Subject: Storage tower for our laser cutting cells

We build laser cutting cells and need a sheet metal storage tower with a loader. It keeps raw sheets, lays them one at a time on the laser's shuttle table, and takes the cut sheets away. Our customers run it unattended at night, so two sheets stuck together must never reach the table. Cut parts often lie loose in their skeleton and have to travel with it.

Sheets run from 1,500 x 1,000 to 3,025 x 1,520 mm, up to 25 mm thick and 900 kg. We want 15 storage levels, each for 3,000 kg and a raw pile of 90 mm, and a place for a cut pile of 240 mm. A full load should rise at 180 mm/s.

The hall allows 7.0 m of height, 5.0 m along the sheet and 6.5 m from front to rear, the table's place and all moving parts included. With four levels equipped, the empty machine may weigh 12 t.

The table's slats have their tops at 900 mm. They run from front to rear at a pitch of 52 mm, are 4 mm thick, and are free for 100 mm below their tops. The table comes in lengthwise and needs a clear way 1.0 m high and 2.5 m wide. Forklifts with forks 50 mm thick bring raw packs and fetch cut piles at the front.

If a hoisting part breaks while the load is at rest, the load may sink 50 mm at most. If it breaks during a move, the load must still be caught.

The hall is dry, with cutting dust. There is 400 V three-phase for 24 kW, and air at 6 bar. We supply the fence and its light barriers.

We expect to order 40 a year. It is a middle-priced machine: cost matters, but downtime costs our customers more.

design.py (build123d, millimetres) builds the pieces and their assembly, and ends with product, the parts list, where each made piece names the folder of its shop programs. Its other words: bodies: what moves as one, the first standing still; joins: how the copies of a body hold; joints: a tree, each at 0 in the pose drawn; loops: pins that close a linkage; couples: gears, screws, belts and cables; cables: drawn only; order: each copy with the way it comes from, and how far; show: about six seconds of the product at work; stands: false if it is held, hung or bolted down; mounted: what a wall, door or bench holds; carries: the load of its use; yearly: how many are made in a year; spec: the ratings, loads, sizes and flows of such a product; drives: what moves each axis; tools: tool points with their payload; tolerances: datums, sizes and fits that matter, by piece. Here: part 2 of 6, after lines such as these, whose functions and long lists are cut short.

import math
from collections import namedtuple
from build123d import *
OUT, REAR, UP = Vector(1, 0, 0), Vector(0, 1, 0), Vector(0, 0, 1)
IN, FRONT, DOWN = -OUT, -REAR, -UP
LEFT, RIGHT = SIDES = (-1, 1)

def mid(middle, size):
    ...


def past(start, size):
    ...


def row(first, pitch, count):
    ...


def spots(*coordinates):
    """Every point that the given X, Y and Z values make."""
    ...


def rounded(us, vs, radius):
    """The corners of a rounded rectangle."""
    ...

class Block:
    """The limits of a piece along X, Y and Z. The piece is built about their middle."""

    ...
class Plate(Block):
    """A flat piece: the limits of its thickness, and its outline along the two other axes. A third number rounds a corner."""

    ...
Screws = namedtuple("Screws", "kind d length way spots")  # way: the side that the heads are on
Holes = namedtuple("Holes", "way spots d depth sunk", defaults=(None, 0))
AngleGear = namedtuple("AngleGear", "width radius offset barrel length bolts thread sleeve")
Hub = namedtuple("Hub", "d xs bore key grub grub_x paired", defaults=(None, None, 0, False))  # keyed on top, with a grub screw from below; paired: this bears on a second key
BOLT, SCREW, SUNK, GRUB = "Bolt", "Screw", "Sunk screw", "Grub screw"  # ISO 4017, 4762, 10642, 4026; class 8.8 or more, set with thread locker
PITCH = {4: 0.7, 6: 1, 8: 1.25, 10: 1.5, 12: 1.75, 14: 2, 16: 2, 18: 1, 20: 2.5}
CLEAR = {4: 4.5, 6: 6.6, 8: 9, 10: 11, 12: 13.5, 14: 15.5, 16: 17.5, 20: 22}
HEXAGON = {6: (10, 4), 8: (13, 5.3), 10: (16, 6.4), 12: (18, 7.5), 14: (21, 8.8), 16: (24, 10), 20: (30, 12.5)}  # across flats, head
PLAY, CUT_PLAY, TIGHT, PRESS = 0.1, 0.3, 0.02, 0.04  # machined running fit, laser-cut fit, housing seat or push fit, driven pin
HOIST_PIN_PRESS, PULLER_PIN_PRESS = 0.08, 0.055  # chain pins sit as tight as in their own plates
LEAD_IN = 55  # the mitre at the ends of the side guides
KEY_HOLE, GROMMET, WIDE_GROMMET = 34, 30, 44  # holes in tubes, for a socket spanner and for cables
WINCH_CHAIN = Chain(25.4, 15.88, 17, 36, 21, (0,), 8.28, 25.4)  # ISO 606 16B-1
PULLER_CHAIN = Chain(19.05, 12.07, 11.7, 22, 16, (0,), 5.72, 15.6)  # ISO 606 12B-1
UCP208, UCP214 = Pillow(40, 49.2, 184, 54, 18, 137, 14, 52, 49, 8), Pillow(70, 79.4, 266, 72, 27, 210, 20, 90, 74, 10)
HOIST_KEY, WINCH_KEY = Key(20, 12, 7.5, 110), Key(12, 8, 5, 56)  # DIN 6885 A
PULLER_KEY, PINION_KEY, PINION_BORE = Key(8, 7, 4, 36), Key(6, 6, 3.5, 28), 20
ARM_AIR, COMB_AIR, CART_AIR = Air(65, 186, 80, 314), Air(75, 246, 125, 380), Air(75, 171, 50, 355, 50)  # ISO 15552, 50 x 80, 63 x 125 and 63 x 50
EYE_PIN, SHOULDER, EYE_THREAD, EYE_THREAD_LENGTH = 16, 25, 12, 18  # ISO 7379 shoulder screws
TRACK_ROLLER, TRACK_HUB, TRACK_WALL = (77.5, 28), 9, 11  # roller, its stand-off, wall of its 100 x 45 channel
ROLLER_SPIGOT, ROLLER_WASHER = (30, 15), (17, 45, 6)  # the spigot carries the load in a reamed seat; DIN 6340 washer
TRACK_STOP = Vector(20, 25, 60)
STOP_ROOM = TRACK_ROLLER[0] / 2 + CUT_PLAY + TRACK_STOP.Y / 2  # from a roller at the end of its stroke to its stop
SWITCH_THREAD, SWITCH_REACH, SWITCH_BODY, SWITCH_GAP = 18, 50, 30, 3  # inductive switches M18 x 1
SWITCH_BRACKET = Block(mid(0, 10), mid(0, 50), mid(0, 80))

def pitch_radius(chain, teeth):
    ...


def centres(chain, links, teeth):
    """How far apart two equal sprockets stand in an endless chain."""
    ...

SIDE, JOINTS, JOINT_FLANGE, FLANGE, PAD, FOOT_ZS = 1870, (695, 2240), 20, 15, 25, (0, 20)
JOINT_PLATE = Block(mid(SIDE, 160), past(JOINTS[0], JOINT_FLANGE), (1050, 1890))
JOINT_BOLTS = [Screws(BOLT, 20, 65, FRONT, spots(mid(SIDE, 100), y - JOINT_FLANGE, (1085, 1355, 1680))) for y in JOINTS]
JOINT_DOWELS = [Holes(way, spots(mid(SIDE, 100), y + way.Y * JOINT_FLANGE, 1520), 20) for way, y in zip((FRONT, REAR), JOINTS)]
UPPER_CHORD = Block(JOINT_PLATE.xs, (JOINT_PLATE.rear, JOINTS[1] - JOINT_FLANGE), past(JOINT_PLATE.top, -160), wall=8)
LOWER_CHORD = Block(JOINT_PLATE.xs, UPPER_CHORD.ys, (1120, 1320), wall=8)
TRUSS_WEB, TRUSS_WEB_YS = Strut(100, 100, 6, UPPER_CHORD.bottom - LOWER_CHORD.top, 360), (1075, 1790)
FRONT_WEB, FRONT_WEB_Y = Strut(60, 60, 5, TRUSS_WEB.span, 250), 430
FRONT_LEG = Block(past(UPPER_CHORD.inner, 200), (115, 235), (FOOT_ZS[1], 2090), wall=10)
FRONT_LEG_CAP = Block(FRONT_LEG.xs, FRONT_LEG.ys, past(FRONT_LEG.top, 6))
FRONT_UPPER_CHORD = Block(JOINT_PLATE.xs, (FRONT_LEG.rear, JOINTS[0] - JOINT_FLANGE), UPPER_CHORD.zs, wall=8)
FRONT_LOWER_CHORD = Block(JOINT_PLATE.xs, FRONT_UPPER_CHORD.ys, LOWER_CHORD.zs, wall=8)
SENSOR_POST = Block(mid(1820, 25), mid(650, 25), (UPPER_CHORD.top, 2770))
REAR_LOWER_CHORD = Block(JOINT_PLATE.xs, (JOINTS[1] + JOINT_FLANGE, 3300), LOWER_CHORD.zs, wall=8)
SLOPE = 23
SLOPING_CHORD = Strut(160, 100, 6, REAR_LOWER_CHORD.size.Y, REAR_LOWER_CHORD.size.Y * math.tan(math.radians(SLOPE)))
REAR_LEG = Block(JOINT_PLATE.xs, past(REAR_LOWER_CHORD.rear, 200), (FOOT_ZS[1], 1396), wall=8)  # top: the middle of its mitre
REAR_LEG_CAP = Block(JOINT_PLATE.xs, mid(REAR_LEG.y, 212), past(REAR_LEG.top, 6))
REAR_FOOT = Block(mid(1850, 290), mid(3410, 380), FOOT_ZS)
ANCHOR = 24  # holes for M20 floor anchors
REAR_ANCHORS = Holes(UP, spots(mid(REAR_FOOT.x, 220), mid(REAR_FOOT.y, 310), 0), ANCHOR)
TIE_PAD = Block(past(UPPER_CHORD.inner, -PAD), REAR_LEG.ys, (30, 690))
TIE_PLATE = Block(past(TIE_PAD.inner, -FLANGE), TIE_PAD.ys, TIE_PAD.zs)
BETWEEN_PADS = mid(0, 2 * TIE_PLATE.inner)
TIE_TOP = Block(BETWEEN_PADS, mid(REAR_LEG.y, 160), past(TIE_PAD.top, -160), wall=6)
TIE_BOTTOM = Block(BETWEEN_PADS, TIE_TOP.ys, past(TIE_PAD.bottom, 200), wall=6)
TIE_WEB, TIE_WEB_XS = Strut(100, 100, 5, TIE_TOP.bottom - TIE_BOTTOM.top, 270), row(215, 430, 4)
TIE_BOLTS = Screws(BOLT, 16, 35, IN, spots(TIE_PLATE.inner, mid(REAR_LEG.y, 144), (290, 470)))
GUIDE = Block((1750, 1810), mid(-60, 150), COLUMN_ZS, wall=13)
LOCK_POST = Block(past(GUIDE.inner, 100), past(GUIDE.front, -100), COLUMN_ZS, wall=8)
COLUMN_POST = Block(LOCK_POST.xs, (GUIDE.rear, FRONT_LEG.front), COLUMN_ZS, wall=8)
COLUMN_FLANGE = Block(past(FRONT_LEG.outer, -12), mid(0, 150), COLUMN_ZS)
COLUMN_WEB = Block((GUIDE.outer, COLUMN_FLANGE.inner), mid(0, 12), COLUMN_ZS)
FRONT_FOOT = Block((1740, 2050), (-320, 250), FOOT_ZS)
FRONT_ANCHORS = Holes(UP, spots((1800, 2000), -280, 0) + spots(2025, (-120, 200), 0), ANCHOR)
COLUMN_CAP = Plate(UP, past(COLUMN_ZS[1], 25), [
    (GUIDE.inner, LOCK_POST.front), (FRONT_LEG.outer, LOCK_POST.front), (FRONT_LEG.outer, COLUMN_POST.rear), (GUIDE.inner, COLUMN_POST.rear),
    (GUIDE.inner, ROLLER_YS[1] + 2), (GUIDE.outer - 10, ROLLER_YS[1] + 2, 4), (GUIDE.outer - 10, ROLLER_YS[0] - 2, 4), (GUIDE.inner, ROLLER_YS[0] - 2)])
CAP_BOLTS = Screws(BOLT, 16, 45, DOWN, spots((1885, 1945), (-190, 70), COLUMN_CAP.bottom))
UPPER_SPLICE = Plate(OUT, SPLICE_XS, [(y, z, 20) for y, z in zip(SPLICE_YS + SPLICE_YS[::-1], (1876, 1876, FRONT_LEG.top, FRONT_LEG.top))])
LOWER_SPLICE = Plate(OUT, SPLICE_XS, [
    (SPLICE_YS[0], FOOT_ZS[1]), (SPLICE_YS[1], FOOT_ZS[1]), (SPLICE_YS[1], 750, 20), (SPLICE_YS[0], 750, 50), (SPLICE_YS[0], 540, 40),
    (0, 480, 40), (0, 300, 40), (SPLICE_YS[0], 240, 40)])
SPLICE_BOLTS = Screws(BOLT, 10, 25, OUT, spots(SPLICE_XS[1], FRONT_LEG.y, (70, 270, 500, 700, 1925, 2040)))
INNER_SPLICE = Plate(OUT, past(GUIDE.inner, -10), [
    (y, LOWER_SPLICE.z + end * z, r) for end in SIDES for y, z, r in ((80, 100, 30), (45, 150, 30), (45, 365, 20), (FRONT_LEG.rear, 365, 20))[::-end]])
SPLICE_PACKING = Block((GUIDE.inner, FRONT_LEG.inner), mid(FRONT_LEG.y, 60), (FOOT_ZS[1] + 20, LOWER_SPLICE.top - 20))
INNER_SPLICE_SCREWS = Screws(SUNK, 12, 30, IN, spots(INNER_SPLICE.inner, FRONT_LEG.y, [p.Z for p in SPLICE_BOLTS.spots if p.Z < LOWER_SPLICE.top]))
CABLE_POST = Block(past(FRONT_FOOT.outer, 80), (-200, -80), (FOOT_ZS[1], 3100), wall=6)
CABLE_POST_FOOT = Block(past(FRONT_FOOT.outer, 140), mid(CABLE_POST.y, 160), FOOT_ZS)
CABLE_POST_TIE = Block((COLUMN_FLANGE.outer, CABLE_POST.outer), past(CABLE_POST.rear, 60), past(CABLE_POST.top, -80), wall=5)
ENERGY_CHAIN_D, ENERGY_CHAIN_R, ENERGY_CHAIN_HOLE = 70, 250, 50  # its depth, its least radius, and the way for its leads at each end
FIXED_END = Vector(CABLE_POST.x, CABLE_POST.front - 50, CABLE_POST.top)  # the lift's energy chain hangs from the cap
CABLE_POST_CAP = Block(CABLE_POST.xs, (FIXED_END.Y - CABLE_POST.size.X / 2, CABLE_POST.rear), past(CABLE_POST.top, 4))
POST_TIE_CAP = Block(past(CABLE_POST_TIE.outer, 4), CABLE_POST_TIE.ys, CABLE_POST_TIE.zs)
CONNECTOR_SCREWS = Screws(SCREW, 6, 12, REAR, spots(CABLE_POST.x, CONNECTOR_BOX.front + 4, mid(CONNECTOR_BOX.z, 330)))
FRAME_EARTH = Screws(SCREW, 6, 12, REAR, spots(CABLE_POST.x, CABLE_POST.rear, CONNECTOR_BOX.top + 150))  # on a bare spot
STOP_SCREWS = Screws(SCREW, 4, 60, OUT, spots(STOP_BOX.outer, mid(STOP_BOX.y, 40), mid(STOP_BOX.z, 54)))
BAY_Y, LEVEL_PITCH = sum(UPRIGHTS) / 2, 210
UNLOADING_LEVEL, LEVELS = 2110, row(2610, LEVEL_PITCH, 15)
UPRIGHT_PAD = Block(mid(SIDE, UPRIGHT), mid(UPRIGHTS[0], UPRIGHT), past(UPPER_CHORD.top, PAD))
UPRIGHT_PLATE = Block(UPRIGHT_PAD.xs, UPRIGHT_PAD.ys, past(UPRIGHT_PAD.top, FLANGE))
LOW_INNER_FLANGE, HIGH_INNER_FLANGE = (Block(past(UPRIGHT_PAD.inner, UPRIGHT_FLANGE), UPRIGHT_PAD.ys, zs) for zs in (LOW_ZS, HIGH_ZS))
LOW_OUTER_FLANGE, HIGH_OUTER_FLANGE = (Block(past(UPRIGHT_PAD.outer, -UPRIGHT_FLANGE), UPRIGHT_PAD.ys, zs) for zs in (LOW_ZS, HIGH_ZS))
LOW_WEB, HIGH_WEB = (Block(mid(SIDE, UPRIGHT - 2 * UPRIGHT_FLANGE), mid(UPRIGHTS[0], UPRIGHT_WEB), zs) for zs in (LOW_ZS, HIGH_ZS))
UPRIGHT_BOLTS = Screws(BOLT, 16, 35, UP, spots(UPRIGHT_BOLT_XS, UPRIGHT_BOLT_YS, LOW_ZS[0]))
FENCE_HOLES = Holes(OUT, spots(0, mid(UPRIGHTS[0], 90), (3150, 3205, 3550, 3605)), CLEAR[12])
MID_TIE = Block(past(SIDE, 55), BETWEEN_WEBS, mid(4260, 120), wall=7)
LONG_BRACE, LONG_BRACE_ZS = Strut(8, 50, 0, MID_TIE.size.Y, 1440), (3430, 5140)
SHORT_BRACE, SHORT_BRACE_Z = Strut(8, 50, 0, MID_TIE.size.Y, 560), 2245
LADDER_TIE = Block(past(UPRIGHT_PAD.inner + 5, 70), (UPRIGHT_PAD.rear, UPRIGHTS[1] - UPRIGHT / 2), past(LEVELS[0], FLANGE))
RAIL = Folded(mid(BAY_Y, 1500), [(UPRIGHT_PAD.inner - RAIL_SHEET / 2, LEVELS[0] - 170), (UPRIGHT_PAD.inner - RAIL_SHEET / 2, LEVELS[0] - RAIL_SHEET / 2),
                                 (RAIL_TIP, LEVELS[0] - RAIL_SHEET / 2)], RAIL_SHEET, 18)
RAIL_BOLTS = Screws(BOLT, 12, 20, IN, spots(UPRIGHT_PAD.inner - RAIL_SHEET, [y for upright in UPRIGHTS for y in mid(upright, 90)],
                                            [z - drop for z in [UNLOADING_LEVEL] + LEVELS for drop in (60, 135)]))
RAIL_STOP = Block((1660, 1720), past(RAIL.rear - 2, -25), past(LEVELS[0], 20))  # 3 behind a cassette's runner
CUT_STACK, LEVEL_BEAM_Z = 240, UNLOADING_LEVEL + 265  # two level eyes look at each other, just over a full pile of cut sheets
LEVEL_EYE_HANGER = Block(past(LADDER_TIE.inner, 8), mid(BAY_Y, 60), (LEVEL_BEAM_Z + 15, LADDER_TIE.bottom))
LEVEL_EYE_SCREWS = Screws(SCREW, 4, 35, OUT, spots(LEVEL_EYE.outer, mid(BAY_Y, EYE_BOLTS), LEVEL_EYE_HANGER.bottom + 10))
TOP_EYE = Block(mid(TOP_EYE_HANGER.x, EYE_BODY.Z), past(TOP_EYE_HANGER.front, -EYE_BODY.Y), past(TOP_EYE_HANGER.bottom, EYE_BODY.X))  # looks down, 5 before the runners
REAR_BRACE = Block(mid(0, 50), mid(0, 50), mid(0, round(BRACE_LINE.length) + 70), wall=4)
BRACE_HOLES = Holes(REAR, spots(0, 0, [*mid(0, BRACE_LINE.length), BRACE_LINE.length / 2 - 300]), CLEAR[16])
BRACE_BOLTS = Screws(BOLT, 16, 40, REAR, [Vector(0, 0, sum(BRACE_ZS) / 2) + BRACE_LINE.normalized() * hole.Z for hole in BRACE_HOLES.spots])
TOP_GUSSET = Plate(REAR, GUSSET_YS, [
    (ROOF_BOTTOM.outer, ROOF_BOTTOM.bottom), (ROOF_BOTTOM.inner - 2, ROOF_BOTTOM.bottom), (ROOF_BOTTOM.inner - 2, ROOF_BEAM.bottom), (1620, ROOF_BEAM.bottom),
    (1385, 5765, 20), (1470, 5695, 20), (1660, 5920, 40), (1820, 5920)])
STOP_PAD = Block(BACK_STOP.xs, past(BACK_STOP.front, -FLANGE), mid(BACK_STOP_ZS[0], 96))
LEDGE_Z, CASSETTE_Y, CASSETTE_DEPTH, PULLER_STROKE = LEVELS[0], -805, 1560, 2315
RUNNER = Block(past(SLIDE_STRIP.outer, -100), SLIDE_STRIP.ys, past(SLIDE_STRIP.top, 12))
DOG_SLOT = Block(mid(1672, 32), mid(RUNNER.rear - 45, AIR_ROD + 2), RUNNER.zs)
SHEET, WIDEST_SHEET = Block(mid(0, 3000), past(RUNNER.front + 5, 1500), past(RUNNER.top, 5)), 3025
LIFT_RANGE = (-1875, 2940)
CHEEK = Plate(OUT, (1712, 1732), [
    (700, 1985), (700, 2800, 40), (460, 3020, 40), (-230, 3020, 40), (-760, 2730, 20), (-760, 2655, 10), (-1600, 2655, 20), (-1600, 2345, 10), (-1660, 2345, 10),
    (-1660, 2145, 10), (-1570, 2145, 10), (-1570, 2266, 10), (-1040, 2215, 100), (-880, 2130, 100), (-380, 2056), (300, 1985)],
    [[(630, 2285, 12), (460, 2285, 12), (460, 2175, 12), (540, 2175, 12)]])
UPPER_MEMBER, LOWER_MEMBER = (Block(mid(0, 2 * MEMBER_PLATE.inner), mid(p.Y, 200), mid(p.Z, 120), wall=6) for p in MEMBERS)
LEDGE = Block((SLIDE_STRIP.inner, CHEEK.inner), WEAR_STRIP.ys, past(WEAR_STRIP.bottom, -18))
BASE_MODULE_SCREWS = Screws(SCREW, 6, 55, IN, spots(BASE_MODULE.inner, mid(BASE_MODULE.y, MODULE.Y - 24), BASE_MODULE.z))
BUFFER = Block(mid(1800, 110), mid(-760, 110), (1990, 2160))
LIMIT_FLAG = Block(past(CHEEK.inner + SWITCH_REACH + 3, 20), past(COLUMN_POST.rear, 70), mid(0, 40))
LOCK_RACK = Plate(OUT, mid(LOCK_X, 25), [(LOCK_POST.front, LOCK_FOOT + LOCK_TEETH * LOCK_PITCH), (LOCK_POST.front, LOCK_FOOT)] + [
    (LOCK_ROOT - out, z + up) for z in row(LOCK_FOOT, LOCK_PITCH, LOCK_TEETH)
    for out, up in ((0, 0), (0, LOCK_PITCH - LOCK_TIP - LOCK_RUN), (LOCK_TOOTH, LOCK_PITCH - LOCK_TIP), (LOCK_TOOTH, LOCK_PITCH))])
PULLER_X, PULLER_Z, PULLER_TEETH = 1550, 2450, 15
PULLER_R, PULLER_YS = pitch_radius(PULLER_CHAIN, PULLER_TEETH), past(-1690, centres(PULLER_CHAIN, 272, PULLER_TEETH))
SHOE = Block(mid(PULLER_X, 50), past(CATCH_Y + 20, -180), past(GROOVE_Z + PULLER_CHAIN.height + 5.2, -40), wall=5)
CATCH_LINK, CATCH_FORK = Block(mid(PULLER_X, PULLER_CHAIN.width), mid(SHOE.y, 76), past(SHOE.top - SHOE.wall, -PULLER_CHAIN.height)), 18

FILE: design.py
CATCH_LINK_PINS = Holes(IN, spots(CATCH_LINK.inner, mid(SHOE.y, 3 * PULLER_CHAIN.pitch), PULLER_Z + PULLER_R), PULLER_CHAIN.pin - PULLER_PIN_PRESS)
SHOE_PIN_HOLES = CATCH_LINK_PINS._replace(d=9)  # a punch reaches the pins

# Fork: a beam with its tines, on two carriages that roll in channels and climb along racks.
FORK_STROKE, TINE_PITCH, TINES = 1600, 52, 58
FORK_CHANNEL = Block(past(CHEEK.inner, -45), (-1400, LEDGE.rear), mid(2372, 100), wall=TRACK_WALL)
FORK_BEAM = Block(mid(0, 3250), mid(-1070, 160), mid(2285, 160), wall=6)
FORK_END = Plate(OUT, past(FORK_BEAM.outer, FLANGE), [(FORK_BEAM.y + y, z) for y, z in (
    (-125, FORK_BEAM.bottom - 5), (125, FORK_BEAM.bottom - 5), (125, 2330), (85, 2370), (-85, 2370), (-125, 2330))])
FORK_ROLLER_YS = (-1330, -950)
FORK_STOPS = [Block(past(FORK_CHANNEL.outer - TRACK_WALL, -TRACK_STOP.X), mid(y, TRACK_STOP.Y), mid(FORK_CHANNEL.z, TRACK_STOP.Z))
              for y in (FORK_ROLLER_YS[0] - STOP_ROOM, FORK_ROLLER_YS[1] + FORK_STROKE + STOP_ROOM)]
FORK_STOP_SCREWS = [Screws(SCREW, 8, 30, IN, spots(stop.inner, stop.y, mid(stop.z, TRACK_STOP.Z / 2))) for stop in FORK_STOPS]
CARRIAGE = Plate(OUT, past(FORK_END.outer, 20), [(-1375, 2417, 40), (-1375, 2320, 40), (-1200, 2300, 40), (-1200, 2195, 15), (-935, 2195, 15), (-905, 2340, 40),
                                                 (-905, 2417, 40), (-1010, 2417, 30), (-1050, 2375, 30), (-1230, 2375, 30), (-1270, 2417, 30)])
CARRIAGE_BOLTS = Screws(BOLT, 12, 35, IN, spots(FORK_END.inner, mid(FORK_BEAM.y, 210), (2225, 2305)))
# With each carriage bolted to its fork end, the two dowel holes are reamed through both; the pair is marked and stays together.
CARRIAGE_DOWELS, CARRIAGE_DOWEL_LENGTH = Holes(OUT, spots(CARRIAGE.outer, mid(FORK_BEAM.y, 210), 2265), 16), 32  # they carry the fork's tilting moment
FORK_ROLLER_BOLTS = Screws(BOLT, 16, 35, IN, spots(CARRIAGE.inner - ROLLER_WASHER[2], FORK_ROLLER_YS, FORK_CHANNEL.z))
FORK_GUSSET = Plate(UP, mid(2265, 10), [(FORK_BEAM.outer, FORK_BEAM.front), (FORK_BEAM.outer - 200, FORK_BEAM.front),
                                        (FORK_BEAM.outer - 200, FORK_BEAM.front - 10), (FORK_BEAM.outer, FORK_END.front)])
TINE, TINE_XS = Block(mid(0, 30), (-1160, 660), past(FORK_BEAM.bottom, -40), wall=2), row(-(TINES - 1) * TINE_PITCH / 2, TINE_PITCH, TINES)
FORK_PINION_D, FORK_DRIVE = 60, Vector(CARRIAGE.inner, FORK_BEAM.y, 2265)  # module 3, 20 teeth
FORK_RACK = Block(past(CHEEK.inner, -30), (-1300, CHEEK.rear), (FORK_DRIVE.Z + FORK_PINION_D / 2 + CUT_PLAY, FORK_CHANNEL.bottom))
FORK_FACE = mid(0, 28)  # the teeth; the hub lies beside them
FORK_PINION = Hub(40, (FORK_FACE[0] - 18, FORK_FACE[1]), PINION_BORE, PINION_KEY, (6, 8), FORK_FACE[0] - 9)
FORK_PINION_X = FORK_RACK.inner + FORK_FACE[1]
FORK_RACK_SCREWS = Screws(SCREW, 8, 35, IN, spots(FORK_RACK.inner + 9, row(FORK_RACK.front + 125, 250, 8), FORK_RACK.z))
FORK_DRIVE_SCREWS = Screws(SCREW, 6, 30, OUT, spots(CARRIAGE.outer, mid(FORK_DRIVE.Y, 50), mid(FORK_DRIVE.Z, 50)))
FORK_CABLE_HOLE = Holes(FRONT, spots(-1250, FORK_BEAM.front, 2250), WIDE_GROMMET, 20)
FORK_CABLE_Y = FORK_BEAM.front - 15  # the motors' cables are tied along the beam, behind the stroke of the cart's pins
FORK_MOTOR_LENGTH, FORK_SOCKET = 300, (26, 28)
HAND_HOLES = Holes(REAR, spots(mid(0, 2560), FORK_BEAM.rear, FORK_BEAM.z), 90, 20)  # a hand reaches the motors' plugs
HOME_SWITCH = Screws(BOLT, SWITCH_THREAD, 30, OUT, spots(CHEEK.outer, -1316, FORK_CHANNEL.z - 17))
# The tines never leave their rest. Its floors lie 3 under them, more than the fork's beam sags, and take the tips of a loaded fork.
TINE_REST_XS, TINE_SLOT, TINE_FLOOR = (0, TINES * TINE_PITCH / 2), TINE.size.X + 4, TINE.bottom - 3
TINE_REST = Plate(REAR, past(LOWER_MEMBER.rear, 12), [(TINE_REST_XS[1], LOWER_MEMBER.z), (0, LOWER_MEMBER.z), (0, TINE.z)] + [
    (x + side * TINE_SLOT / 2, z) for x in TINE_XS[TINES // 2:] for side, z in ((-1, TINE.z), (-1, TINE_FLOOR), (1, TINE_FLOOR), (1, TINE.z))] + [(TINE_REST_XS[1], TINE.z)])
CLAMP_STRIP = Block(past(0, TINE_REST.size.X), past(TINE_REST.rear, 5), mid(LOWER_MEMBER.z + 25, 40))
TINE_REST_BOLTS = Screws(BOLT, 6, 25, REAR, spots([side * x for side in SIDES for x in row(TINE_REST.x - 675, 450, 4)], CLAMP_STRIP.rear, CLAMP_STRIP.z))

# Two beams across the base carry the stripper comb and the winch of the vacuum frame.
FRONT_BAY_BEAM = Block(BETWEEN_PADS, mid(920, 120), mid(UPPER_CHORD.z, 120), wall=6)
REAR_BAY_BEAM = Block(BETWEEN_PADS, past(STOP_PAD.front, -200), FRONT_BAY_BEAM.zs, wall=6)
BAY_BEAM_YS = (FRONT_BAY_BEAM.y, REAR_BAY_BEAM.y)
BAY_PAD, BAY_PLATE = (Block(plate.xs, mid(FRONT_BAY_BEAM.y, 320), FRONT_BAY_BEAM.zs) for plate in (TIE_PAD, TIE_PLATE))
BAY_BOLTS = Screws(BOLT, 16, 35, IN, spots(BAY_PLATE.inner, [y for beam in BAY_BEAM_YS for y in mid(beam, 266)], mid(BAY_PAD.z, 64)))
BEAM_COVER, BEAM_COVER_XS = Plate(REAR, past(FRONT_BAY_BEAM.front, -3), rounded(mid(1075, 220), mid(FRONT_BAY_BEAM.z, 96), 4)), (-955, 1075)
ROUND_COVER = Block(mid(-1665, BEAM_COVER.size.Z), BEAM_COVER.ys, BEAM_COVER.zs)
BEAM_COVER_SCREWS = Screws(SCREW, 6, 12, FRONT, spots([x for cover in BEAM_COVER_XS for x in mid(cover, 196)], BEAM_COVER.front, mid(BEAM_COVER.z, 72)))
ROUND_COVER_SCREWS = Screws(SCREW, 6, 12, FRONT, [Vector(ROUND_COVER.x, ROUND_COVER.front, ROUND_COVER.z) + UP.rotate(Axis.Y, angle) * 38 for angle in row(22.5, 45, 8)])
COVERED_HOLES = Holes(FRONT, spots((*BEAM_COVER_XS, ROUND_COVER.x), 0, BEAM_COVER.z), 50, 20)
BAY_BEAM_HOLES = Holes(FRONT, spots([x for group in mid(0, 1250) for x in mid(group, 90)], 0, mid(FRONT_BAY_BEAM.z, 70)), CLEAR[12], 20)
SEAT_ZS = past(FRONT_BAY_BEAM.top, 20)
AXLE_Z = SEAT_ZS[1] + UCP208.height
COMB_Y, COMB_FOLD = 845, 90
COMB_BEAM = Block(mid(0, 3000), (695, 745), (1950, 2100), wall=4)
COMB_PAD = Block(mid(23 * TINE_PITCH, 120), (LOWER_MEMBER.rear, COMB_BEAM.front - 3), past(LOWER_MEMBER.bottom + 15, 20))  # on the lift: takes the drag of stripping from the beam or from three fingers
UNLOADING_DECK = UNLOADING_LEVEL + RUNNER.top - LEDGE_Z
FINGER_TOP = UNLOADING_DECK + CUT_STACK + TINE.size.Z + 30  # it covers the thickest sheet on tines that pass over a full pile
FINGER_SHOULDER = UNLOADING_DECK - 17  # under the edge of a full pile on its sagging cassette
FINGER = Plate(OUT, mid(0, 8), [  # its heel is welded to the beam's rear face
    (COMB_BEAM.front, COMB_BEAM.top), (COMB_BEAM.rear, COMB_BEAM.top), (COMB_BEAM.rear, COMB_BEAM.top - 50), (COMB_BEAM.rear + 12, COMB_BEAM.top - 50),
    (COMB_BEAM.rear + 12, COMB_BEAM.top + 8, 5), (COMB_BEAM.front + 35, FINGER_SHOULDER), (COMB_BEAM.front + 20, FINGER_TOP, 5), (COMB_BEAM.front, FINGER_TOP, 5)])
FINGER_XS = [x + TINE_PITCH / 2 for x in TINE_XS[:-1]]
COMB_CRANK = Plate(OUT, past(COMB_BEAM.outer, FLANGE), [
    (COMB_BEAM.front, COMB_BEAM.bottom), (COMB_BEAM.front, COMB_BEAM.top), (COMB_BEAM.rear, COMB_BEAM.top), (COMB_Y + 35, AXLE_Z + 26, 30),
    (COMB_Y + 35, AXLE_Z - 35, 30), (COMB_Y - 33, AXLE_Z - 35, 25), (COMB_Y - 55, COMB_BEAM.bottom, 20)])
COMB_LEVER_XS, COMB_LEVER_R = (1682, 1702), COMB_AIR.stroke / 2 / math.sin(math.radians(COMB_FOLD / 2))
COMB_LEVER = Plate(OUT, COMB_LEVER_XS, [(-35, -35, 20), (35, -35, 20), (35, 25, 30), (17, COMB_LEVER_R + 18, 14), (-17, COMB_LEVER_R + 18, 14), (-35, 25, 30)])
COMB_AXLE = Block((COMB_CRANK.inner, COMB_LEVER.outer), mid(COMB_Y, UCP208.bore), mid(AXLE_Z, UCP208.bore))
COMB_SEAT = Block(mid(1635, 70), (COMB_Y - 100, FRONT_BAY_BEAM.rear - 15), SEAT_ZS)
COMB_PILLOW_BOLTS = Screws(BOLT, UCP208.thread, 35, UP, spots(COMB_SEAT.x, mid(COMB_Y, UCP208.bolts), SEAT_ZS[1] + UCP208.foot))
COMB_ROD_EYE = Vector(COMB_LEVER.outer, COMB_Y, AXLE_Z) + UP.rotate(Axis.X, -COMB_FOLD / 2) * COMB_LEVER_R
COMB_BARREL_EYE = COMB_ROD_EYE + REAR * COMB_AIR.eyes + OUT * SHOULDER
COMB_BRACKET = Block(past(COMB_BARREL_EYE.X, 20), past(COMB_BARREL_EYE.Y - 25, 80), (1760, 2030))
COMB_BRACKET_FOOT = Block((COMB_BRACKET.outer, UPPER_CHORD.inner), COMB_BRACKET.ys, past(COMB_BRACKET.bottom, 100))
LEVER_PIN = 8

# Vacuum frame on four pairs of ropes
TABLE_TOP = 900  # the slats of the laser's shuttle table
WINCH_TEETH, WINCH_CHAIN_Y, WINCH_PILLOW_YS = 15, 2060, (935, 2135)
ROPE, ROPE_X, ROPE_YS = 6, centres(WINCH_CHAIN, 162, WINCH_TEETH) / 2, mid(BAY_Y, 760)
EYE_YS = [y for drum_y in ROPE_YS for y in mid(drum_y, 40)]  # each drum winds two ropes, and either can hold the corner alone
DRUM_D, DRUM_RIM, DRUM_WIDTH, DRUM_CHEEK = 120, 150, 80, 8  # the two ropes of a drum are wound in opposite hands, so that their walk cancels
DRUM_FACE = DRUM_WIDTH / 2 + DRUM_CHEEK
DRUM_HUB = Hub(70, (-DRUM_FACE, DRUM_FACE + 34), UCP208.bore, WINCH_KEY, (8, 10), DRUM_FACE + 17)
ROPE_R = (DRUM_D + ROPE) / 2
WINCH_XS = [side * ROPE_X - ROPE_R for side in SIDES]
WINCH_R = pitch_radius(WINCH_CHAIN, WINCH_TEETH)
WINCH_SEAT = Block(mid(WINCH_XS[0], 200), mid(WINCH_PILLOW_YS[0], 60), SEAT_ZS)
WINCH_PILLOW_BOLTS = Screws(BOLT, UCP208.thread, 35, UP, spots([x for shaft in WINCH_XS for x in mid(shaft, UCP208.bolts)], WINCH_PILLOW_YS, SEAT_ZS[1] + UCP208.foot))
WINCH_WORM, WINCH_MOTOR = AngleGear(160, 86, 100, 110, 130, (50, 50), 12, 60), (180, 330, 24)
WINCH_FLANGE = Plate(REAR, past(REAR_BAY_BEAM.rear, FLANGE), [(WINCH_XS[0] + side * x, z, *r) for side, order in ((1, 1), (-1, -1)) for x, z, *r in [
    (85, REAR_BAY_BEAM.bottom + 15), (85, 2015, 15), (28, 2015), (28, AXLE_Z - 28, 25)][::order]])
WINCH_GEAR_AT = Vector(WINCH_XS[0], WINCH_FLANGE.rear + WINCH_WORM.width / 2, AXLE_Z)
WINCH_GEAR_BOLTS = Screws(BOLT, 12, 35, FRONT, spots(mid(WINCH_XS[0], 2 * WINCH_WORM.bolts[0]), WINCH_FLANGE.front, mid(AXLE_Z, 2 * WINCH_WORM.bolts[1])))
WINCH_HUB = Hub(80, mid(0, WINCH_KEY.length), UCP208.bore, WINCH_KEY, (8, 20), 18)
WINCH_SLEEVE = Hub(WINCH_WORM.sleeve, past(-WINCH_WORM.width / 2, WINCH_WORM.width + 20), UCP208.bore, WINCH_KEY, (8, 10), WINCH_WORM.width / 2 + 10)
DRIVEN_SHAFT, WINCH_SHAFT = (Block(mid(x, UCP208.bore), (WINCH_PILLOW_YS[0] - 30, y), COMB_AXLE.zs)
                             for x, y in zip(WINCH_XS, (WINCH_GEAR_AT.Y + WINCH_SLEEVE.xs[1], WINCH_PILLOW_YS[1] + 30)))
WINCH_KEY_YS, WINCH_GEAR_KEY_YS = (*ROPE_YS, WINCH_CHAIN_Y), mid(WINCH_GEAR_AT.Y, 80)
VACUUM_BEAM, VACUUM_BEAM_YS = Block(mid(0, 3000), mid(2120, 50), (1620, 1720), wall=4), mid(BAY_Y, 1220)
VACUUM_CAP = Block(past(VACUUM_BEAM.outer, 4), VACUUM_BEAM.ys, VACUUM_BEAM.zs)
DOCK_PIN, DOCK_POINT = Block(mid(0, 25), mid(VACUUM_BEAM_YS[0], 25), past(FRONT_BAY_BEAM.bottom, -80)), 8  # the raised frame is centred and stilled on two of them
DOCK_HOLE = Holes(UP, spots(DOCK_PIN.x, VACUUM_BEAM.y, 0), DOCK_PIN.size.X + 2, 20)
BAR_END_THICKNESS = 10
CUP_BAR = Block(mid(ROPE_X, 60), mid(BAY_Y, VACUUM_BEAM_YS[1] - VACUUM_BEAM_YS[0] - VACUUM_BEAM.size.Y - 2 * BAR_END_THICKNESS), mid(VACUUM_BEAM.z, 60), wall=4)
CUP_XS, CUP_YS, CUP_D, CUP_REACH = [side * x for side in SIDES for x in (190, 560, ROPE_X, 1380)], row(BAY_Y - 500, 500, 3), 160, 140
BAR_END = Block(CUP_BAR.xs, past(CUP_BAR.front, -BAR_END_THICKNESS), CUP_BAR.zs)
CUP_BAR_BOLTS = [Screws(BOLT, 8, 60, way, spots(CUP_XS, y + way.Y * VACUUM_BEAM.size.Y / 2, CUP_BAR.z)) for way, y in zip((FRONT, REAR), VACUUM_BEAM_YS)]
BOLT_SLEEVE = Block(mid(0, 14), mid(0, VACUUM_BEAM.size.Y - VACUUM_BEAM.wall), mid(0, 14), wall=2.5)  # bears on the beam's inner wall
VACUUM_BEAM_HOLES = Holes(FRONT, spots([x for bar in CUP_XS for x in mid(bar, 110)], 0, CUP_BAR.z), CLEAR[8])
VACUUM_DROP = CUP_BAR.bottom - CUP_REACH - TABLE_TOP + 20  # the plungers give 20
ROPE_PAD, EYE_BOLT = Block(mid(ROPE_X, 40), mid(ROPE_YS[0], 90), past(CUP_BAR.top, 30)), 16
EJECTOR_PLATE = Block(mid(0, 2 * min(map(abs, CUP_XS)) - CUP_BAR.size.X), mid(BAY_Y, 100), past(CUP_BAR.bottom + 10, 8))
EJECTOR = Block(mid(0, 200), mid(BAY_Y, 80), past(EJECTOR_PLATE.top, 45))
EJECTOR_SCREWS = Screws(SCREW, 6, 55, UP, spots(mid(0, 176), BAY_Y, EJECTOR.top))
PEEL_BRACKET = Block((1290, 1490), past(VACUUM_BEAM_YS[0] - VACUUM_BEAM.size.Y / 2, -100), past(CUP_BAR.bottom, FLANGE))  # one cup lifts the front left corner first, where sheets of all sizes lie
PEEL_CYLINDER, PEEL_STROKE = Block(mid(1440, 65), mid(PEEL_BRACKET.y, 65), past(PEEL_BRACKET.top, 70)), 25  # ISO 21287, 50 x 25
PEEL_SCREWS = Screws(SCREW, 6, 80, UP, spots(mid(PEEL_CYLINDER.x, 46.5), mid(PEEL_CYLINDER.y, 46.5), PEEL_CYLINDER.top))
PEEL_AT, PEEL_CUP_D = Vector(PEEL_CYLINDER.x, PEEL_CYLINDER.y, PEEL_BRACKET.bottom - PEEL_STROKE - 10), 100
PROBE_AT, STEM = Vector(1330, PEEL_BRACKET.y, PEEL_BRACKET.bottom), 26  # the double-sheet sensor; how far the plungers stand above their seats
HOSE_BRIDGE = Block(mid(-40, 60), (FRONT_BAY_BEAM.rear, REAR_BAY_BEAM.front), past(1795, 30), wall=3)  # flat, under the slack run of the winch's chain
SUPPLY_AT = Vector(HOSE_BRIDGE.x, BAY_Y - 20, HOSE_BRIDGE.bottom)  # over the frame's centre of gravity

# Cassette slide: two carriages that run in step, on profile rails inside the lower chords
# Each rail lies on one ground bed, which bridges the frame's joint. Shims, ground to suit, level the bed on two shelves.
SLIDE_STROKE, SLIDE_X, SLIDE_BLOCK_YS = 1600, 1690, (850, 1700)
RAIL_BED = Block(past(LOWER_CHORD.inner - 2, -140), (745, 3400), (1130, 1160))
SHIM, SHIM_YS = Block(RAIL_BED.xs, mid(0, 60), (LOWER_CHORD.bottom, RAIL_BED.bottom)), row(835, 285, 5) + row(2485, 275, 4)
BED_BOLTS = Screws(BOLT, 12, 60, UP, spots(1750, SHIM_YS, RAIL_BED.top))
SHELF_XS, SHELF_NOTCH = past(RAIL_BED.inner, 200), (1780, 790)  # the notch leaves room for a spanner on the joint's nut
FRONT_SHELF = Plate(UP, past(LOWER_CHORD.bottom, -20), [(SHELF_XS[0], 720), (SHELF_NOTCH[0], 720), (*SHELF_NOTCH, 10), (SHELF_XS[1], SHELF_NOTCH[1]), (SHELF_XS[1], 2010), (SHELF_XS[0], 2010)])
REAR_SHELF = Plate(UP, FRONT_SHELF.zs, [(FRONT_SHELF.inner, 2450), (FRONT_SHELF.outer, 2450), (FRONT_SHELF.outer, REAR_LEG.front), (REAR_LEG.inner, REAR_LEG.front),
                                        (REAR_LEG.inner, RAIL_BED.rear), (FRONT_SHELF.inner, RAIL_BED.rear)])
REFLECTOR = Block(mid(TOP_EYE.x, 50), past(FRONT_SHELF.front, 20), past(FRONT_SHELF.top, 4))  # under the top eye
PROFILE_RAIL = Block(mid(SLIDE_X, 34), RAIL_BED.ys, past(RAIL_BED.top, 29))
PROFILE_RAIL_SCREWS = Screws(SCREW, 8, 35, UP, spots(SLIDE_X, row(PROFILE_RAIL.y - 1280, 80, 33), PROFILE_RAIL.top - 12))
RAIL_BLOCK = Block(mid(SLIDE_X, 70), mid(SLIDE_BLOCK_YS[0], 112), (RAIL_BED.top + 7, RAIL_BED.top + 48))
SLIDE_BAR = Block(past(RAIL_BLOCK.inner, 90), (RUNNER.front + PULLER_STROKE, 2400), past(RAIL_BLOCK.top, 40))
RAIL_BLOCK_SCREWS = Screws(SUNK, 8, 50, UP, spots(mid(SLIDE_X, 50), [y for block in SLIDE_BLOCK_YS for y in mid(block, 50)], SLIDE_BAR.top))
SLIDE_RACK = Block((RAIL_BLOCK.outer + 1, SLIDE_BAR.outer), SLIDE_BAR.ys, past(SLIDE_BAR.bottom, -20))
SLIDE_RACK_SCREWS = Screws(SCREW, 6, 25, DOWN, spots(SLIDE_RACK.x, row(SLIDE_RACK.y - 750, 300, 6), SLIDE_RACK.bottom + 7))
SLIDE_STOP = Block(past(PROFILE_RAIL.outer + 3, 50), past(RAIL_BLOCK.front - CUT_PLAY, -30), past(RAIL_BED.top, 25))
SLIDE_STOP_YS = (SLIDE_STOP.y, SLIDE_BLOCK_YS[1] + SLIDE_STROKE + RAIL_BLOCK.y - SLIDE_STOP.y)
SLIDE_STOP_SCREWS = Screws(SUNK, 8, 50, UP, spots(mid(SLIDE_STOP.x, 24), SLIDE_STOP_YS, SLIDE_STOP.top))
SLIDE_PINION_D, SLIDE_WORM = 40, AngleGear(92, 60, 50, 70, 80, (15, 40), 8, 25)  # module 2, 20 teeth; size 050, bolt circle 85
SLIDE_FACE = mid(0, SLIDE_RACK.size.Z)
SLIDE_PINION = Hub(34, (SLIDE_FACE[0], SLIDE_FACE[1] + 14), PINION_BORE, PINION_KEY, (6, 6), SLIDE_FACE[1] + 7)
SLIDE_SPACER = Block(mid(SLIDE_RACK.outer + CUT_PLAY + SLIDE_PINION_D / 2, 46), mid(2360, 110), past(RAIL_BED.bottom, -15))
SLIDE_GEAR_AT = Vector(SLIDE_SPACER.x, SLIDE_SPACER.y, SLIDE_SPACER.bottom - SLIDE_WORM.width / 2)
SLIDE_GEAR_BOLTS = Screws(SCREW, 8, 60, UP, spots(mid(SLIDE_SPACER.x, 2 * SLIDE_WORM.bolts[0]), mid(SLIDE_SPACER.y, 2 * SLIDE_WORM.bolts[1]), RAIL_BED.top))
# The cassette stands before a dog on each carriage, and a spring drops a pin into its runner. Air lifts the pins for the puller.
SLIDE_DOG = Block(RAIL_STOP.xs, past(RAIL_STOP.front, 60), past(SLIDE_BAR.top, 24))
DOG_PLATE = Block((1635, SLIDE_DOG.outer), past(SLIDE_DOG.rear, -145), past(SLIDE_DOG.top, FLANGE))
DOG_BOLTS = Screws(BOLT, 12, 60, UP, spots(mid(SLIDE_DOG.x, 32), SLIDE_DOG.y, DOG_PLATE.top))
DOG_AT, DOG_STROKE = Vector(DOG_SLOT.x, DOG_SLOT.y + PULLER_STROKE, DOG_PLATE.bottom), 15
DOG_CYLINDER = Block(mid(DOG_AT.X, 65), mid(DOG_AT.Y, 65), past(DOG_PLATE.top, 70))  # ISO 21287, 50 x 15
DOG_SCREWS = Screws(SCREW, 6, 80, UP, spots(mid(DOG_AT.X, 46.5), mid(DOG_AT.Y, 46.5), DOG_CYLINDER.top))

# Pin cart: its pins stand between the tines and between the cassette's ribs, all along its stroke.
# A pack is set against the posts; the stroke carries it to its place over the cassette, and takes the posts away once it is lifted.
CART_STROKE, CART_RIB_XS = CART_AIR.stroke, [TINE_PITCH * k for k in (-25, -12, -3, 7, 16, 25)]
CART_RIB = Block(mid(0, 100), (-1685, -55), (140, 280), wall=5)
CART_RIB_CAP = Block(CART_RIB.xs, past(CART_RIB.rear, 5), CART_RIB.zs)
CART_PIN, CART_PIN_YS = Block(mid(0, 12), mid(0, 100), (CART_RIB.top, 810)), (-120, -470, -1290)
WIDE_PIN, THIN_PIN = Block(CART_PIN.xs, mid(-840, 160), CART_PIN.zs), Block(mid(-30, 25), mid(-1648, 25), CART_PIN.zs)
CART_HALF, CART_BEAM_YS, CART_BEAM_TOP = CART_RIB_XS[-1] + CART_RIB.outer, (-1488, -440), 225
CART_FLANGE = Block(mid(0, 2 * CART_HALF), mid(0, 125), (15, 27))
CART_WEB_TOP, CART_NOTCH = CART_BEAM_TOP - CART_FLANGE.size.Z, CART_RIB.outer + CUT_PLAY
CART_WEB = Plate(REAR, mid(0, 10), [(CART_HALF, CART_RIB.bottom), (CART_HALF, CART_FLANGE.top), (-CART_HALF, CART_FLANGE.top), (-CART_HALF, CART_RIB.bottom)] + [
    corner for a, b in zip(CART_RIB_XS, CART_RIB_XS[1:])
    for corner in ((a + CART_NOTCH, CART_RIB.bottom), (a + CART_NOTCH, CART_WEB_TOP), (b - CART_NOTCH, CART_WEB_TOP), (b - CART_NOTCH, CART_RIB.bottom))])
CART_TOPS = [Block((a + CART_RIB.outer, b + CART_RIB.inner), CART_FLANGE.ys, (CART_WEB_TOP, CART_BEAM_TOP)) for a, b in zip(CART_RIB_XS, CART_RIB_XS[1:])]
CART_END = Block(past(CART_HALF, 12), CART_FLANGE.ys, (CART_FLANGE.bottom, CART_BEAM_TOP))
GUARD = Block(mid(0, 2 * CART_HALF + 20), (-1700, -1620), (480, 680), wall=4)
GUARD_CAP = Block(past(GUARD.outer, 4), GUARD.ys, GUARD.zs)
GUARD_STAY, GUARD_RIBS = Block(mid(0, 10), (CART_RIB.front, GUARD.rear), (CART_RIB.bottom, GUARD.bottom)), (0, 2, 5)
LOCATING_POST, LOCATING_RIBS, LOCATING_POINT = Block(mid(10, 40), past(SHEET.front - CART_STROKE, -40), (CART_RIB.top, 1015)), (0, 2, 4), 14
OUTRIGGER = Block((CART_END.outer, 1790), mid(-450, 80), (20, 100), wall=5)
OUTRIGGER_TOP = Block((CART_END.outer, 1605), OUTRIGGER.ys, past(OUTRIGGER.top, 120), wall=5)
OUTRIGGER_CAP = Block(past(OUTRIGGER_TOP.outer, 4), OUTRIGGER_TOP.ys, OUTRIGGER_TOP.zs)
FEELER_POST = Block(past(OUTRIGGER.outer, 100), OUTRIGGER.ys, (OUTRIGGER.bottom, 615), wall=8)
FEELER_CAP = Block(FEELER_POST.xs, FEELER_POST.ys, past(FEELER_POST.top, 10))
FEELER_FOOT = Block(FEELER_POST.xs, FEELER_POST.ys, past(FEELER_POST.bottom, -10))
FEELER_ROD = Block(past(FEELER_POST.outer - 5, -25), mid(FEELER_POST.y, 25), FEELER_POST.zs)  # the bright rods are fixed: they mark the cart's outline for the forklift

FEELER_BOLT = Screws(BOLT, 8, 25, UP, spots(FEELER_ROD.x, FEELER_ROD.y, FEELER_CAP.top))
SMALL_POST, SMALL_POST_RIBS = Block(past(CART_RIB_XS[0] + CART_RIB.outer, 60), past(CART_PIN_YS[-1], -50), (CART_RIB.bottom, 700), wall=5), (0, 4)
SMALL_CAP = Block(SMALL_POST.xs, SMALL_POST.ys, past(SMALL_POST.top, 10))
SMALL_ROD = Block(past(SMALL_POST.inner, 25), mid(SMALL_POST.y, 25), (CART_RIB.top + 5, SMALL_POST.top))
SMALL_BOLT = Screws(BOLT, 8, 25, UP, spots([SMALL_ROD.x + CART_RIB_XS[k] - CART_RIB_XS[0] for k in SMALL_POST_RIBS], SMALL_ROD.y, SMALL_CAP.top))
FLOOR_BEAM = Block(mid(0, 3900), (-750, -630), (0, 100), wall=5)
FLOOR_CABLE_HOLES = Holes(FRONT, spots((-1440, 300, 1440), FLOOR_BEAM.front, 50), GROMMET, 20)
FLOOR_FOOT = Plate(UP, (0, 12), [(FLOOR_BEAM.outer, FLOOR_BEAM.y - 75), (2110, FLOOR_BEAM.y - 75, 60), (2110, FLOOR_BEAM.y + 75, 60), (FLOOR_BEAM.outer, FLOOR_BEAM.y + 75)])
LANDING = Block(mid(BUFFER.x, 120), (BUFFER.front, FLOOR_BEAM.rear - 15), (FLOOR_BEAM.top, BUFFER.bottom + LIFT_RANGE[0]))
FLOOR_PIN = Block(mid(21 * TINE_PITCH, 12), mid(FLOOR_BEAM.y, 90), (FLOOR_BEAM.top, 490))
WHEEL_YS = (-1295, -200)  # the pack's middle lies between them
WHEEL_PAD = Block(mid(CART_RIB_XS[-1], CART_RIB.size.X), mid(WHEEL_YS[0], 120), past(CART_RIB.bottom, -FLANGE))
WHEEL_TAB = Block(mid(WHEEL_PAD.x, 20), mid(WHEEL_PAD.y, 70), (CART_FLANGE.bottom, WHEEL_PAD.bottom))
TRACK = Block(past(WHEEL_TAB.inner - 7, -45), (WHEEL_YS[0] - 75, FLOOR_BEAM.front), FLOOR_BEAM.zs, wall=TRACK_WALL)
REAR_TRACK = Block(TRACK.xs, past(WHEEL_YS[1] - 75, 200), TRACK.zs, wall=TRACK_WALL)
WHEEL_BOLTS = Screws(BOLT, 16, 35, OUT, spots(WHEEL_TAB.outer + ROLLER_WASHER[2], WHEEL_YS, TRACK.z))
CART_STOPS = spots(TRACK.inner + TRACK_WALL + TRACK_STOP.X / 2, (WHEEL_YS[0] - STOP_ROOM, WHEEL_YS[0] + CART_STROKE + STOP_ROOM), TRACK.z)
CART_STOP_SCREWS = Screws(SCREW, 8, 30, OUT, [p for stop in CART_STOPS for p in spots(stop.X + TRACK_STOP.X / 2, stop.Y, mid(stop.Z, TRACK_STOP.Z / 2))])
TRACK_FOOT = Block(past(TRACK.outer, 130), past(TRACK.front, 170), (0, 10))
SWITCH_FOOT = Block(past(FLOOR_BEAM.outer, -50), (FLOOR_BEAM.rear, FEELER_POST.rear), TRACK_FOOT.zs)
# Switches on the floor frame: two see the front wheels' bolts while the cart is out, two the posts' flanges while it is in.
CART_SWITCHES = [Vector(x + SWITCH_GAP + SWITCH_REACH, y, TRACK_FOOT.top + SWITCH_BRACKET.top) for x, y in (
    (WHEEL_BOLTS.spots[0].X + HEXAGON[WHEEL_BOLTS.d][1], WHEEL_YS[0]), (FEELER_POST.outer, FEELER_POST.front + CART_STROKE + FEELER_POST.wall / 2))]
CART_BARREL_EYE = Vector(100, FLOOR_BEAM.front - 40, 65)
CART_ROD_EYE = CART_BARREL_EYE + FRONT * CART_AIR.eyes
FLOOR_LUG = Block(mid(CART_BARREL_EYE.X, 60), (CART_BARREL_EYE.Y - 22, FLOOR_BEAM.front), past(CART_BARREL_EYE.Z, -20))
DRAWBAR = Block(FLOOR_LUG.xs, (CART_BEAM_YS[0] + CART_WEB.rear, CART_ROD_EYE.Y + 22), FLOOR_LUG.zs)


def clear(screws, recess=0):
    return Holes(screws.way, [p + screws.way * recess for p in screws.spots], CLEAR[screws.d], None, 2.24 * screws.d + 2 * recess if screws.kind == SUNK else 0)


def tapped(screws, depth=None):
    return Holes(screws.way, screws.spots, screws.d, depth)


def drill(block, *patterns):
    """Within a piece: those holes of each pattern that meet it. Under a blind thread the core hole goes two pitches deeper."""
    for way, points, d, depth, sunk in patterns:
        mouths = []
        for point in (p - block.at for p in points):
            across = point - way * point.dot(way)
            if all(abs(offset) < size / 2 for offset, size in zip(across, block.size)):
                mouths.append(Plane(point if sunk else across + way * abs(block.size.dot(way)) / 2, z_dir=way))
        with Locations(*mouths):
            if sunk:
                CounterSinkHole(d / 2, sunk / 2, counter_sink_angle=90)
            else:
                Hole(d / 2, depth)
            if depth and d in PITCH:
                Hole((d - PITCH[d]) / 2, depth + 2 * PITCH[d])


def cylinder(way, d, limits, at=(0, 0, 0), mode=Mode.ADD):
    """Within a piece: a cylinder between two limits along way."""
    with Locations(Plane(Vector(at) + way * sum(limits) / 2, z_dir=way)):
        Cylinder(d / 2, abs(limits[1] - limits[0]), mode=mode)


def brick(*limits, mode=Mode.ADD):
    """Within a piece: a box between its limits along X, Y and Z."""
    block = Block(*limits)
    with Locations(block.at):
        Box(*block.size, mode=mode)


def section(w, h, wall):
    """A box tube's section, or without a wall a flat's."""
    with BuildSketch() as sketch:
        if wall:
            RectangleRounded(w, h, 2 * wall)
            RectangleRounded(w - 2 * wall, h - 2 * wall, wall, mode=Mode.SUBTRACT)
        else:
            Rectangle(w, h)
    return sketch.sketch


def outline(corners, middle=(0, 0)):
    with BuildSketch() as sketch:
        Polygon(*[(u - middle[0], v - middle[1]) for u, v, *_ in corners], align=None)
        for u, v, radius in (c for c in corners if len(c) == 3):
            fillet(sketch.vertices().sort_by_distance((u - middle[0], v - middle[1], 0))[0], radius)
    return sketch.sketch


def lengthwise(block):
    """The plane across a block's longest side, and its size in that plane's axes."""
    plane = max((Plane.YZ, Plane.ZX, Plane.XY), key=lambda p: block.size.dot(p.z_dir))
    return plane, [block.size.dot(way) for way in (plane.x_dir, plane.y_dir, plane.z_dir)]


def bar(block, *patterns):
    with BuildPart() as piece:
        Box(*block.size)
        drill(block, *patterns)
    return piece.part


def ramped(block, face, *patterns):
    """A strip along Y whose mitred ends lead onto the face that guides."""
    back, slant = -face * abs(block.size.dot(face)) / 2, face * math.tan(math.radians(LEAD_IN))
    with BuildPart() as piece:
        Box(*block.size)
        for end in (FRONT, REAR):
            split(bisect_by=Plane(back + end * block.size.Y / 2, z_dir=end + slant), keep=Keep.BOTTOM)
        drill(block, *patterns)
    return piece.part


def tube(block, *patterns, along=None):
    plane = along or lengthwise(block)[0]
    w, h, length = (block.size.dot(way) for way in (plane.x_dir, plane.y_dir, plane.z_dir))
    with BuildPart() as piece:
        extrude(plane * section(w, h, block.wall), length / 2, both=True)
        drill(block, *patterns)
    return piece.part


def rod(block, *patterns):
    plane, (d, _, length) = lengthwise(block)
    with BuildPart() as piece:
        cylinder(plane.z_dir, d, mid(0, length))
        if block.wall:
            cylinder(plane.z_dir, d - 2 * block.wall, mid(0, length), mode=Mode.SUBTRACT)
        drill(block, *patterns)
    return piece.part


def pointed(block, point):
    """A round post along Z whose top is tapered."""
    with BuildPart() as post:
        cylinder(UP, block.size.X, mid(0, block.size.Z))
        chamfer(post.edges().filter_by(GeomType.CIRCLE).sort_by(Axis.Z)[-1], point)
    return post.part


def channel(block, opening, *patterns, along=None):
    way = along or lengthwise(block)[0].z_dir
    flanges = Vector([abs(c) for c in way.cross(opening)])
    with BuildPart() as piece:
        Box(*block.size)
        with Locations(opening * block.wall):
            Box(*(block.size - flanges * 2 * block.wall), mode=Mode.SUBTRACT)
        drill(block, *patterns)
    return piece.part


def plate(shape, *patterns):
    with BuildPart() as piece:
        with BuildSketch(shape.plane):
            add(outline(shape.outline, shape.middle))
            for window in shape.windows:
                add(outline(window, shape.middle), mode=Mode.SUBTRACT)
        extrude(amount=shape.size.dot(shape.normal) / 2, both=True)
        drill(shape, *patterns)
    return piece.part


def strut(size):
    length = math.hypot(size.span, size.run)
    with BuildPart() as piece:
        extrude(section(size.w, size.h, size.wall), length / 2 + size.h, both=True)
        for end in SIDES:
            split(bisect_by=Plane((0, 0, end * length / 2), z_dir=Vector(0, -size.run, size.span) * end), keep=Keep.BOTTOM)
    return piece.part


def keyways(key, shaft_d, middles, turn=0, way=UP):
    """Within a shaft: keyways on its top, or on its underside."""
    with BuildSketch(Plane(way * shaft_d / 2, OUT, way)) as slots:
        with Locations(*middles):
            SlotOverall(key.length, key.width, rotation=turn)
    extrude(slots.sketch, -key.depth, mode=Mode.SUBTRACT)


def keyway_top(hub):
    return hub.bore / 2 + hub.key.height - hub.key.depth + 0.3


def grub_seat(hub):
    """How far from the axis the tip of a hub's grub screw bears."""
    return hub.bore / 2 + (hub.key.height - hub.key.depth if hub.paired else 0)


def keyed_bore(hub):
    """Within a hub: its bore along X, its keyways, and the thread for its grub screw."""
    cylinder(OUT, hub.bore + TIGHT, hub.xs, mode=Mode.SUBTRACT)
    brick(hub.xs, mid(0, hub.key.width), (-keyway_top(hub) if hub.paired else 0, keyway_top(hub)), mode=Mode.SUBTRACT)
    cylinder(DOWN, hub.grub[0], (0, hub.d / 2), (hub.grub_x, 0, 0), Mode.SUBTRACT)


# Base
def make_joint_plate():
    return bar(JOINT_PLATE, clear(JOINT_BOLTS[0]), JOINT_DOWELS[0])


def make_upper_chord():
    return tube(UPPER_CHORD, tapped(BASE_MODULE_SCREWS, 20))


def make_lower_chord():
    return tube(LOWER_CHORD)


def make_truss_web():
    return strut(TRUSS_WEB)


def make_front_web():
    return strut(FRONT_WEB)


def make_front_leg():
    return tube(FRONT_LEG, tapped(SPLICE_BOLTS, 20), tapped(STOP_SCREWS, 20))


def make_front_leg_cap():
    return bar(FRONT_LEG_CAP)


def make_front_upper_chord():
    return tube(FRONT_UPPER_CHORD)


def make_front_lower_chord():
    return tube(FRONT_LOWER_CHORD)


def make_sensor_post():
    return rod(SENSOR_POST)


def make_rear_lower_chord():
    return tube(REAR_LOWER_CHORD)


def make_sloping_chord():
    return strut(SLOPING_CHORD)


def make_rear_leg():
    w, h, length = REAR_LEG.size
    with BuildPart() as leg:
        extrude(Plane.XY.offset(-length / 2) * section(w, h, REAR_LEG.wall), length + h)
        split(bisect_by=Plane((0, 0, length / 2), z_dir=UP.rotate(Axis.X, -SLOPE)), keep=Keep.BOTTOM)
    return leg.part


def make_rear_leg_cap():
    return bar(REAR_LEG_CAP)


def make_rear_foot():
    return bar(REAR_FOOT, REAR_ANCHORS)


def make_tie_pad():
    return bar(TIE_PAD, tapped(TIE_BOLTS))


def make_tie_plate():
    return bar(TIE_PLATE, clear(TIE_BOLTS))


def make_tie_top():
    return tube(TIE_TOP)


def make_tie_bottom():
    return tube(TIE_BOTTOM)


def make_tie_web():
    return strut(TIE_WEB)


# Columns
def make_guide_channel():
    return channel(GUIDE, IN)


def make_lock_post():
    return tube(LOCK_POST)


def make_lock_rack():
    return plate(LOCK_RACK)


def make_column_post():
    return tube(COLUMN_POST)


def make_column_flange():
    return bar(COLUMN_FLANGE)


def make_column_web():
    return bar(COLUMN_WEB)


def make_front_foot():
    return bar(FRONT_FOOT, FRONT_ANCHORS)


def make_column_cap():
    return plate(COLUMN_CAP, clear(CAP_BOLTS))


def make_upper_splice():
    return plate(UPPER_SPLICE, clear(SPLICE_BOLTS))


def make_lower_splice():
    return plate(LOWER_SPLICE, clear(SPLICE_BOLTS))


def make_inner_splice():
    return plate(INNER_SPLICE, clear(INNER_SPLICE_SCREWS))


def make_splice_packing():
    return bar(SPLICE_PACKING, tapped(INNER_SPLICE_SCREWS, 24))


def make_cable_post():
    return tube(CABLE_POST, tapped(CONNECTOR_SCREWS, 20), tapped(FRAME_EARTH, 20))


def make_cable_post_foot():
    return bar(CABLE_POST_FOOT, Holes(UP, spots(CABLE_POST_FOOT.outer - 30, CABLE_POST.y, 0), ANCHOR))


def make_cable_post_tie():
    return tube(CABLE_POST_TIE)


def make_cable_post_cap():
    return bar(CABLE_POST_CAP, Holes(UP, [FIXED_END], ENERGY_CHAIN_HOLE))


def make_post_tie_cap():
    return bar(POST_TIE_CAP)


def make_limit_flag():
    return bar(LIMIT_FLAG)


# Rack
def make_upright_pad():
    return bar(UPRIGHT_PAD, tapped(UPRIGHT_BOLTS))


def make_upright_plate():
    return bar(UPRIGHT_PLATE, clear(UPRIGHT_BOLTS))


def make_low_inner_flange():
    return bar(LOW_INNER_FLANGE, tapped(RAIL_BOLTS))


def make_high_inner_flange():
    return bar(HIGH_INNER_FLANGE, tapped(RAIL_BOLTS))


def make_low_outer_flange():
    return bar(LOW_OUTER_FLANGE)


def make_high_outer_flange():
    return bar(HIGH_OUTER_FLANGE, FENCE_HOLES)


def make_low_web():
    return bar(LOW_WEB)


def make_high_web():
    return bar(HIGH_WEB)


def make_mid_tie():
    return channel(MID_TIE, OUT)


def make_long_brace():
    return strut(LONG_BRACE)


def make_short_brace():
    return strut(SHORT_BRACE)


def make_ladder_tie():
    return bar(LADDER_TIE)


def make_level_eye_hanger():
    return bar(LEVEL_EYE_HANGER, tapped(LEVEL_EYE_SCREWS))


def make_rail():
    return plate(RAIL, clear(RAIL_BOLTS))


def make_rail_stop():
    return bar(RAIL_STOP)


def make_rear_brace():
    return tube(REAR_BRACE, BRACE_HOLES, Holes(REAR, BRACE_HOLES.spots, KEY_HOLE, REAR_BRACE.size.Y / 2))


def make_top_gusset():
    return plate(TOP_GUSSET, clear(BRACE_BOLTS))
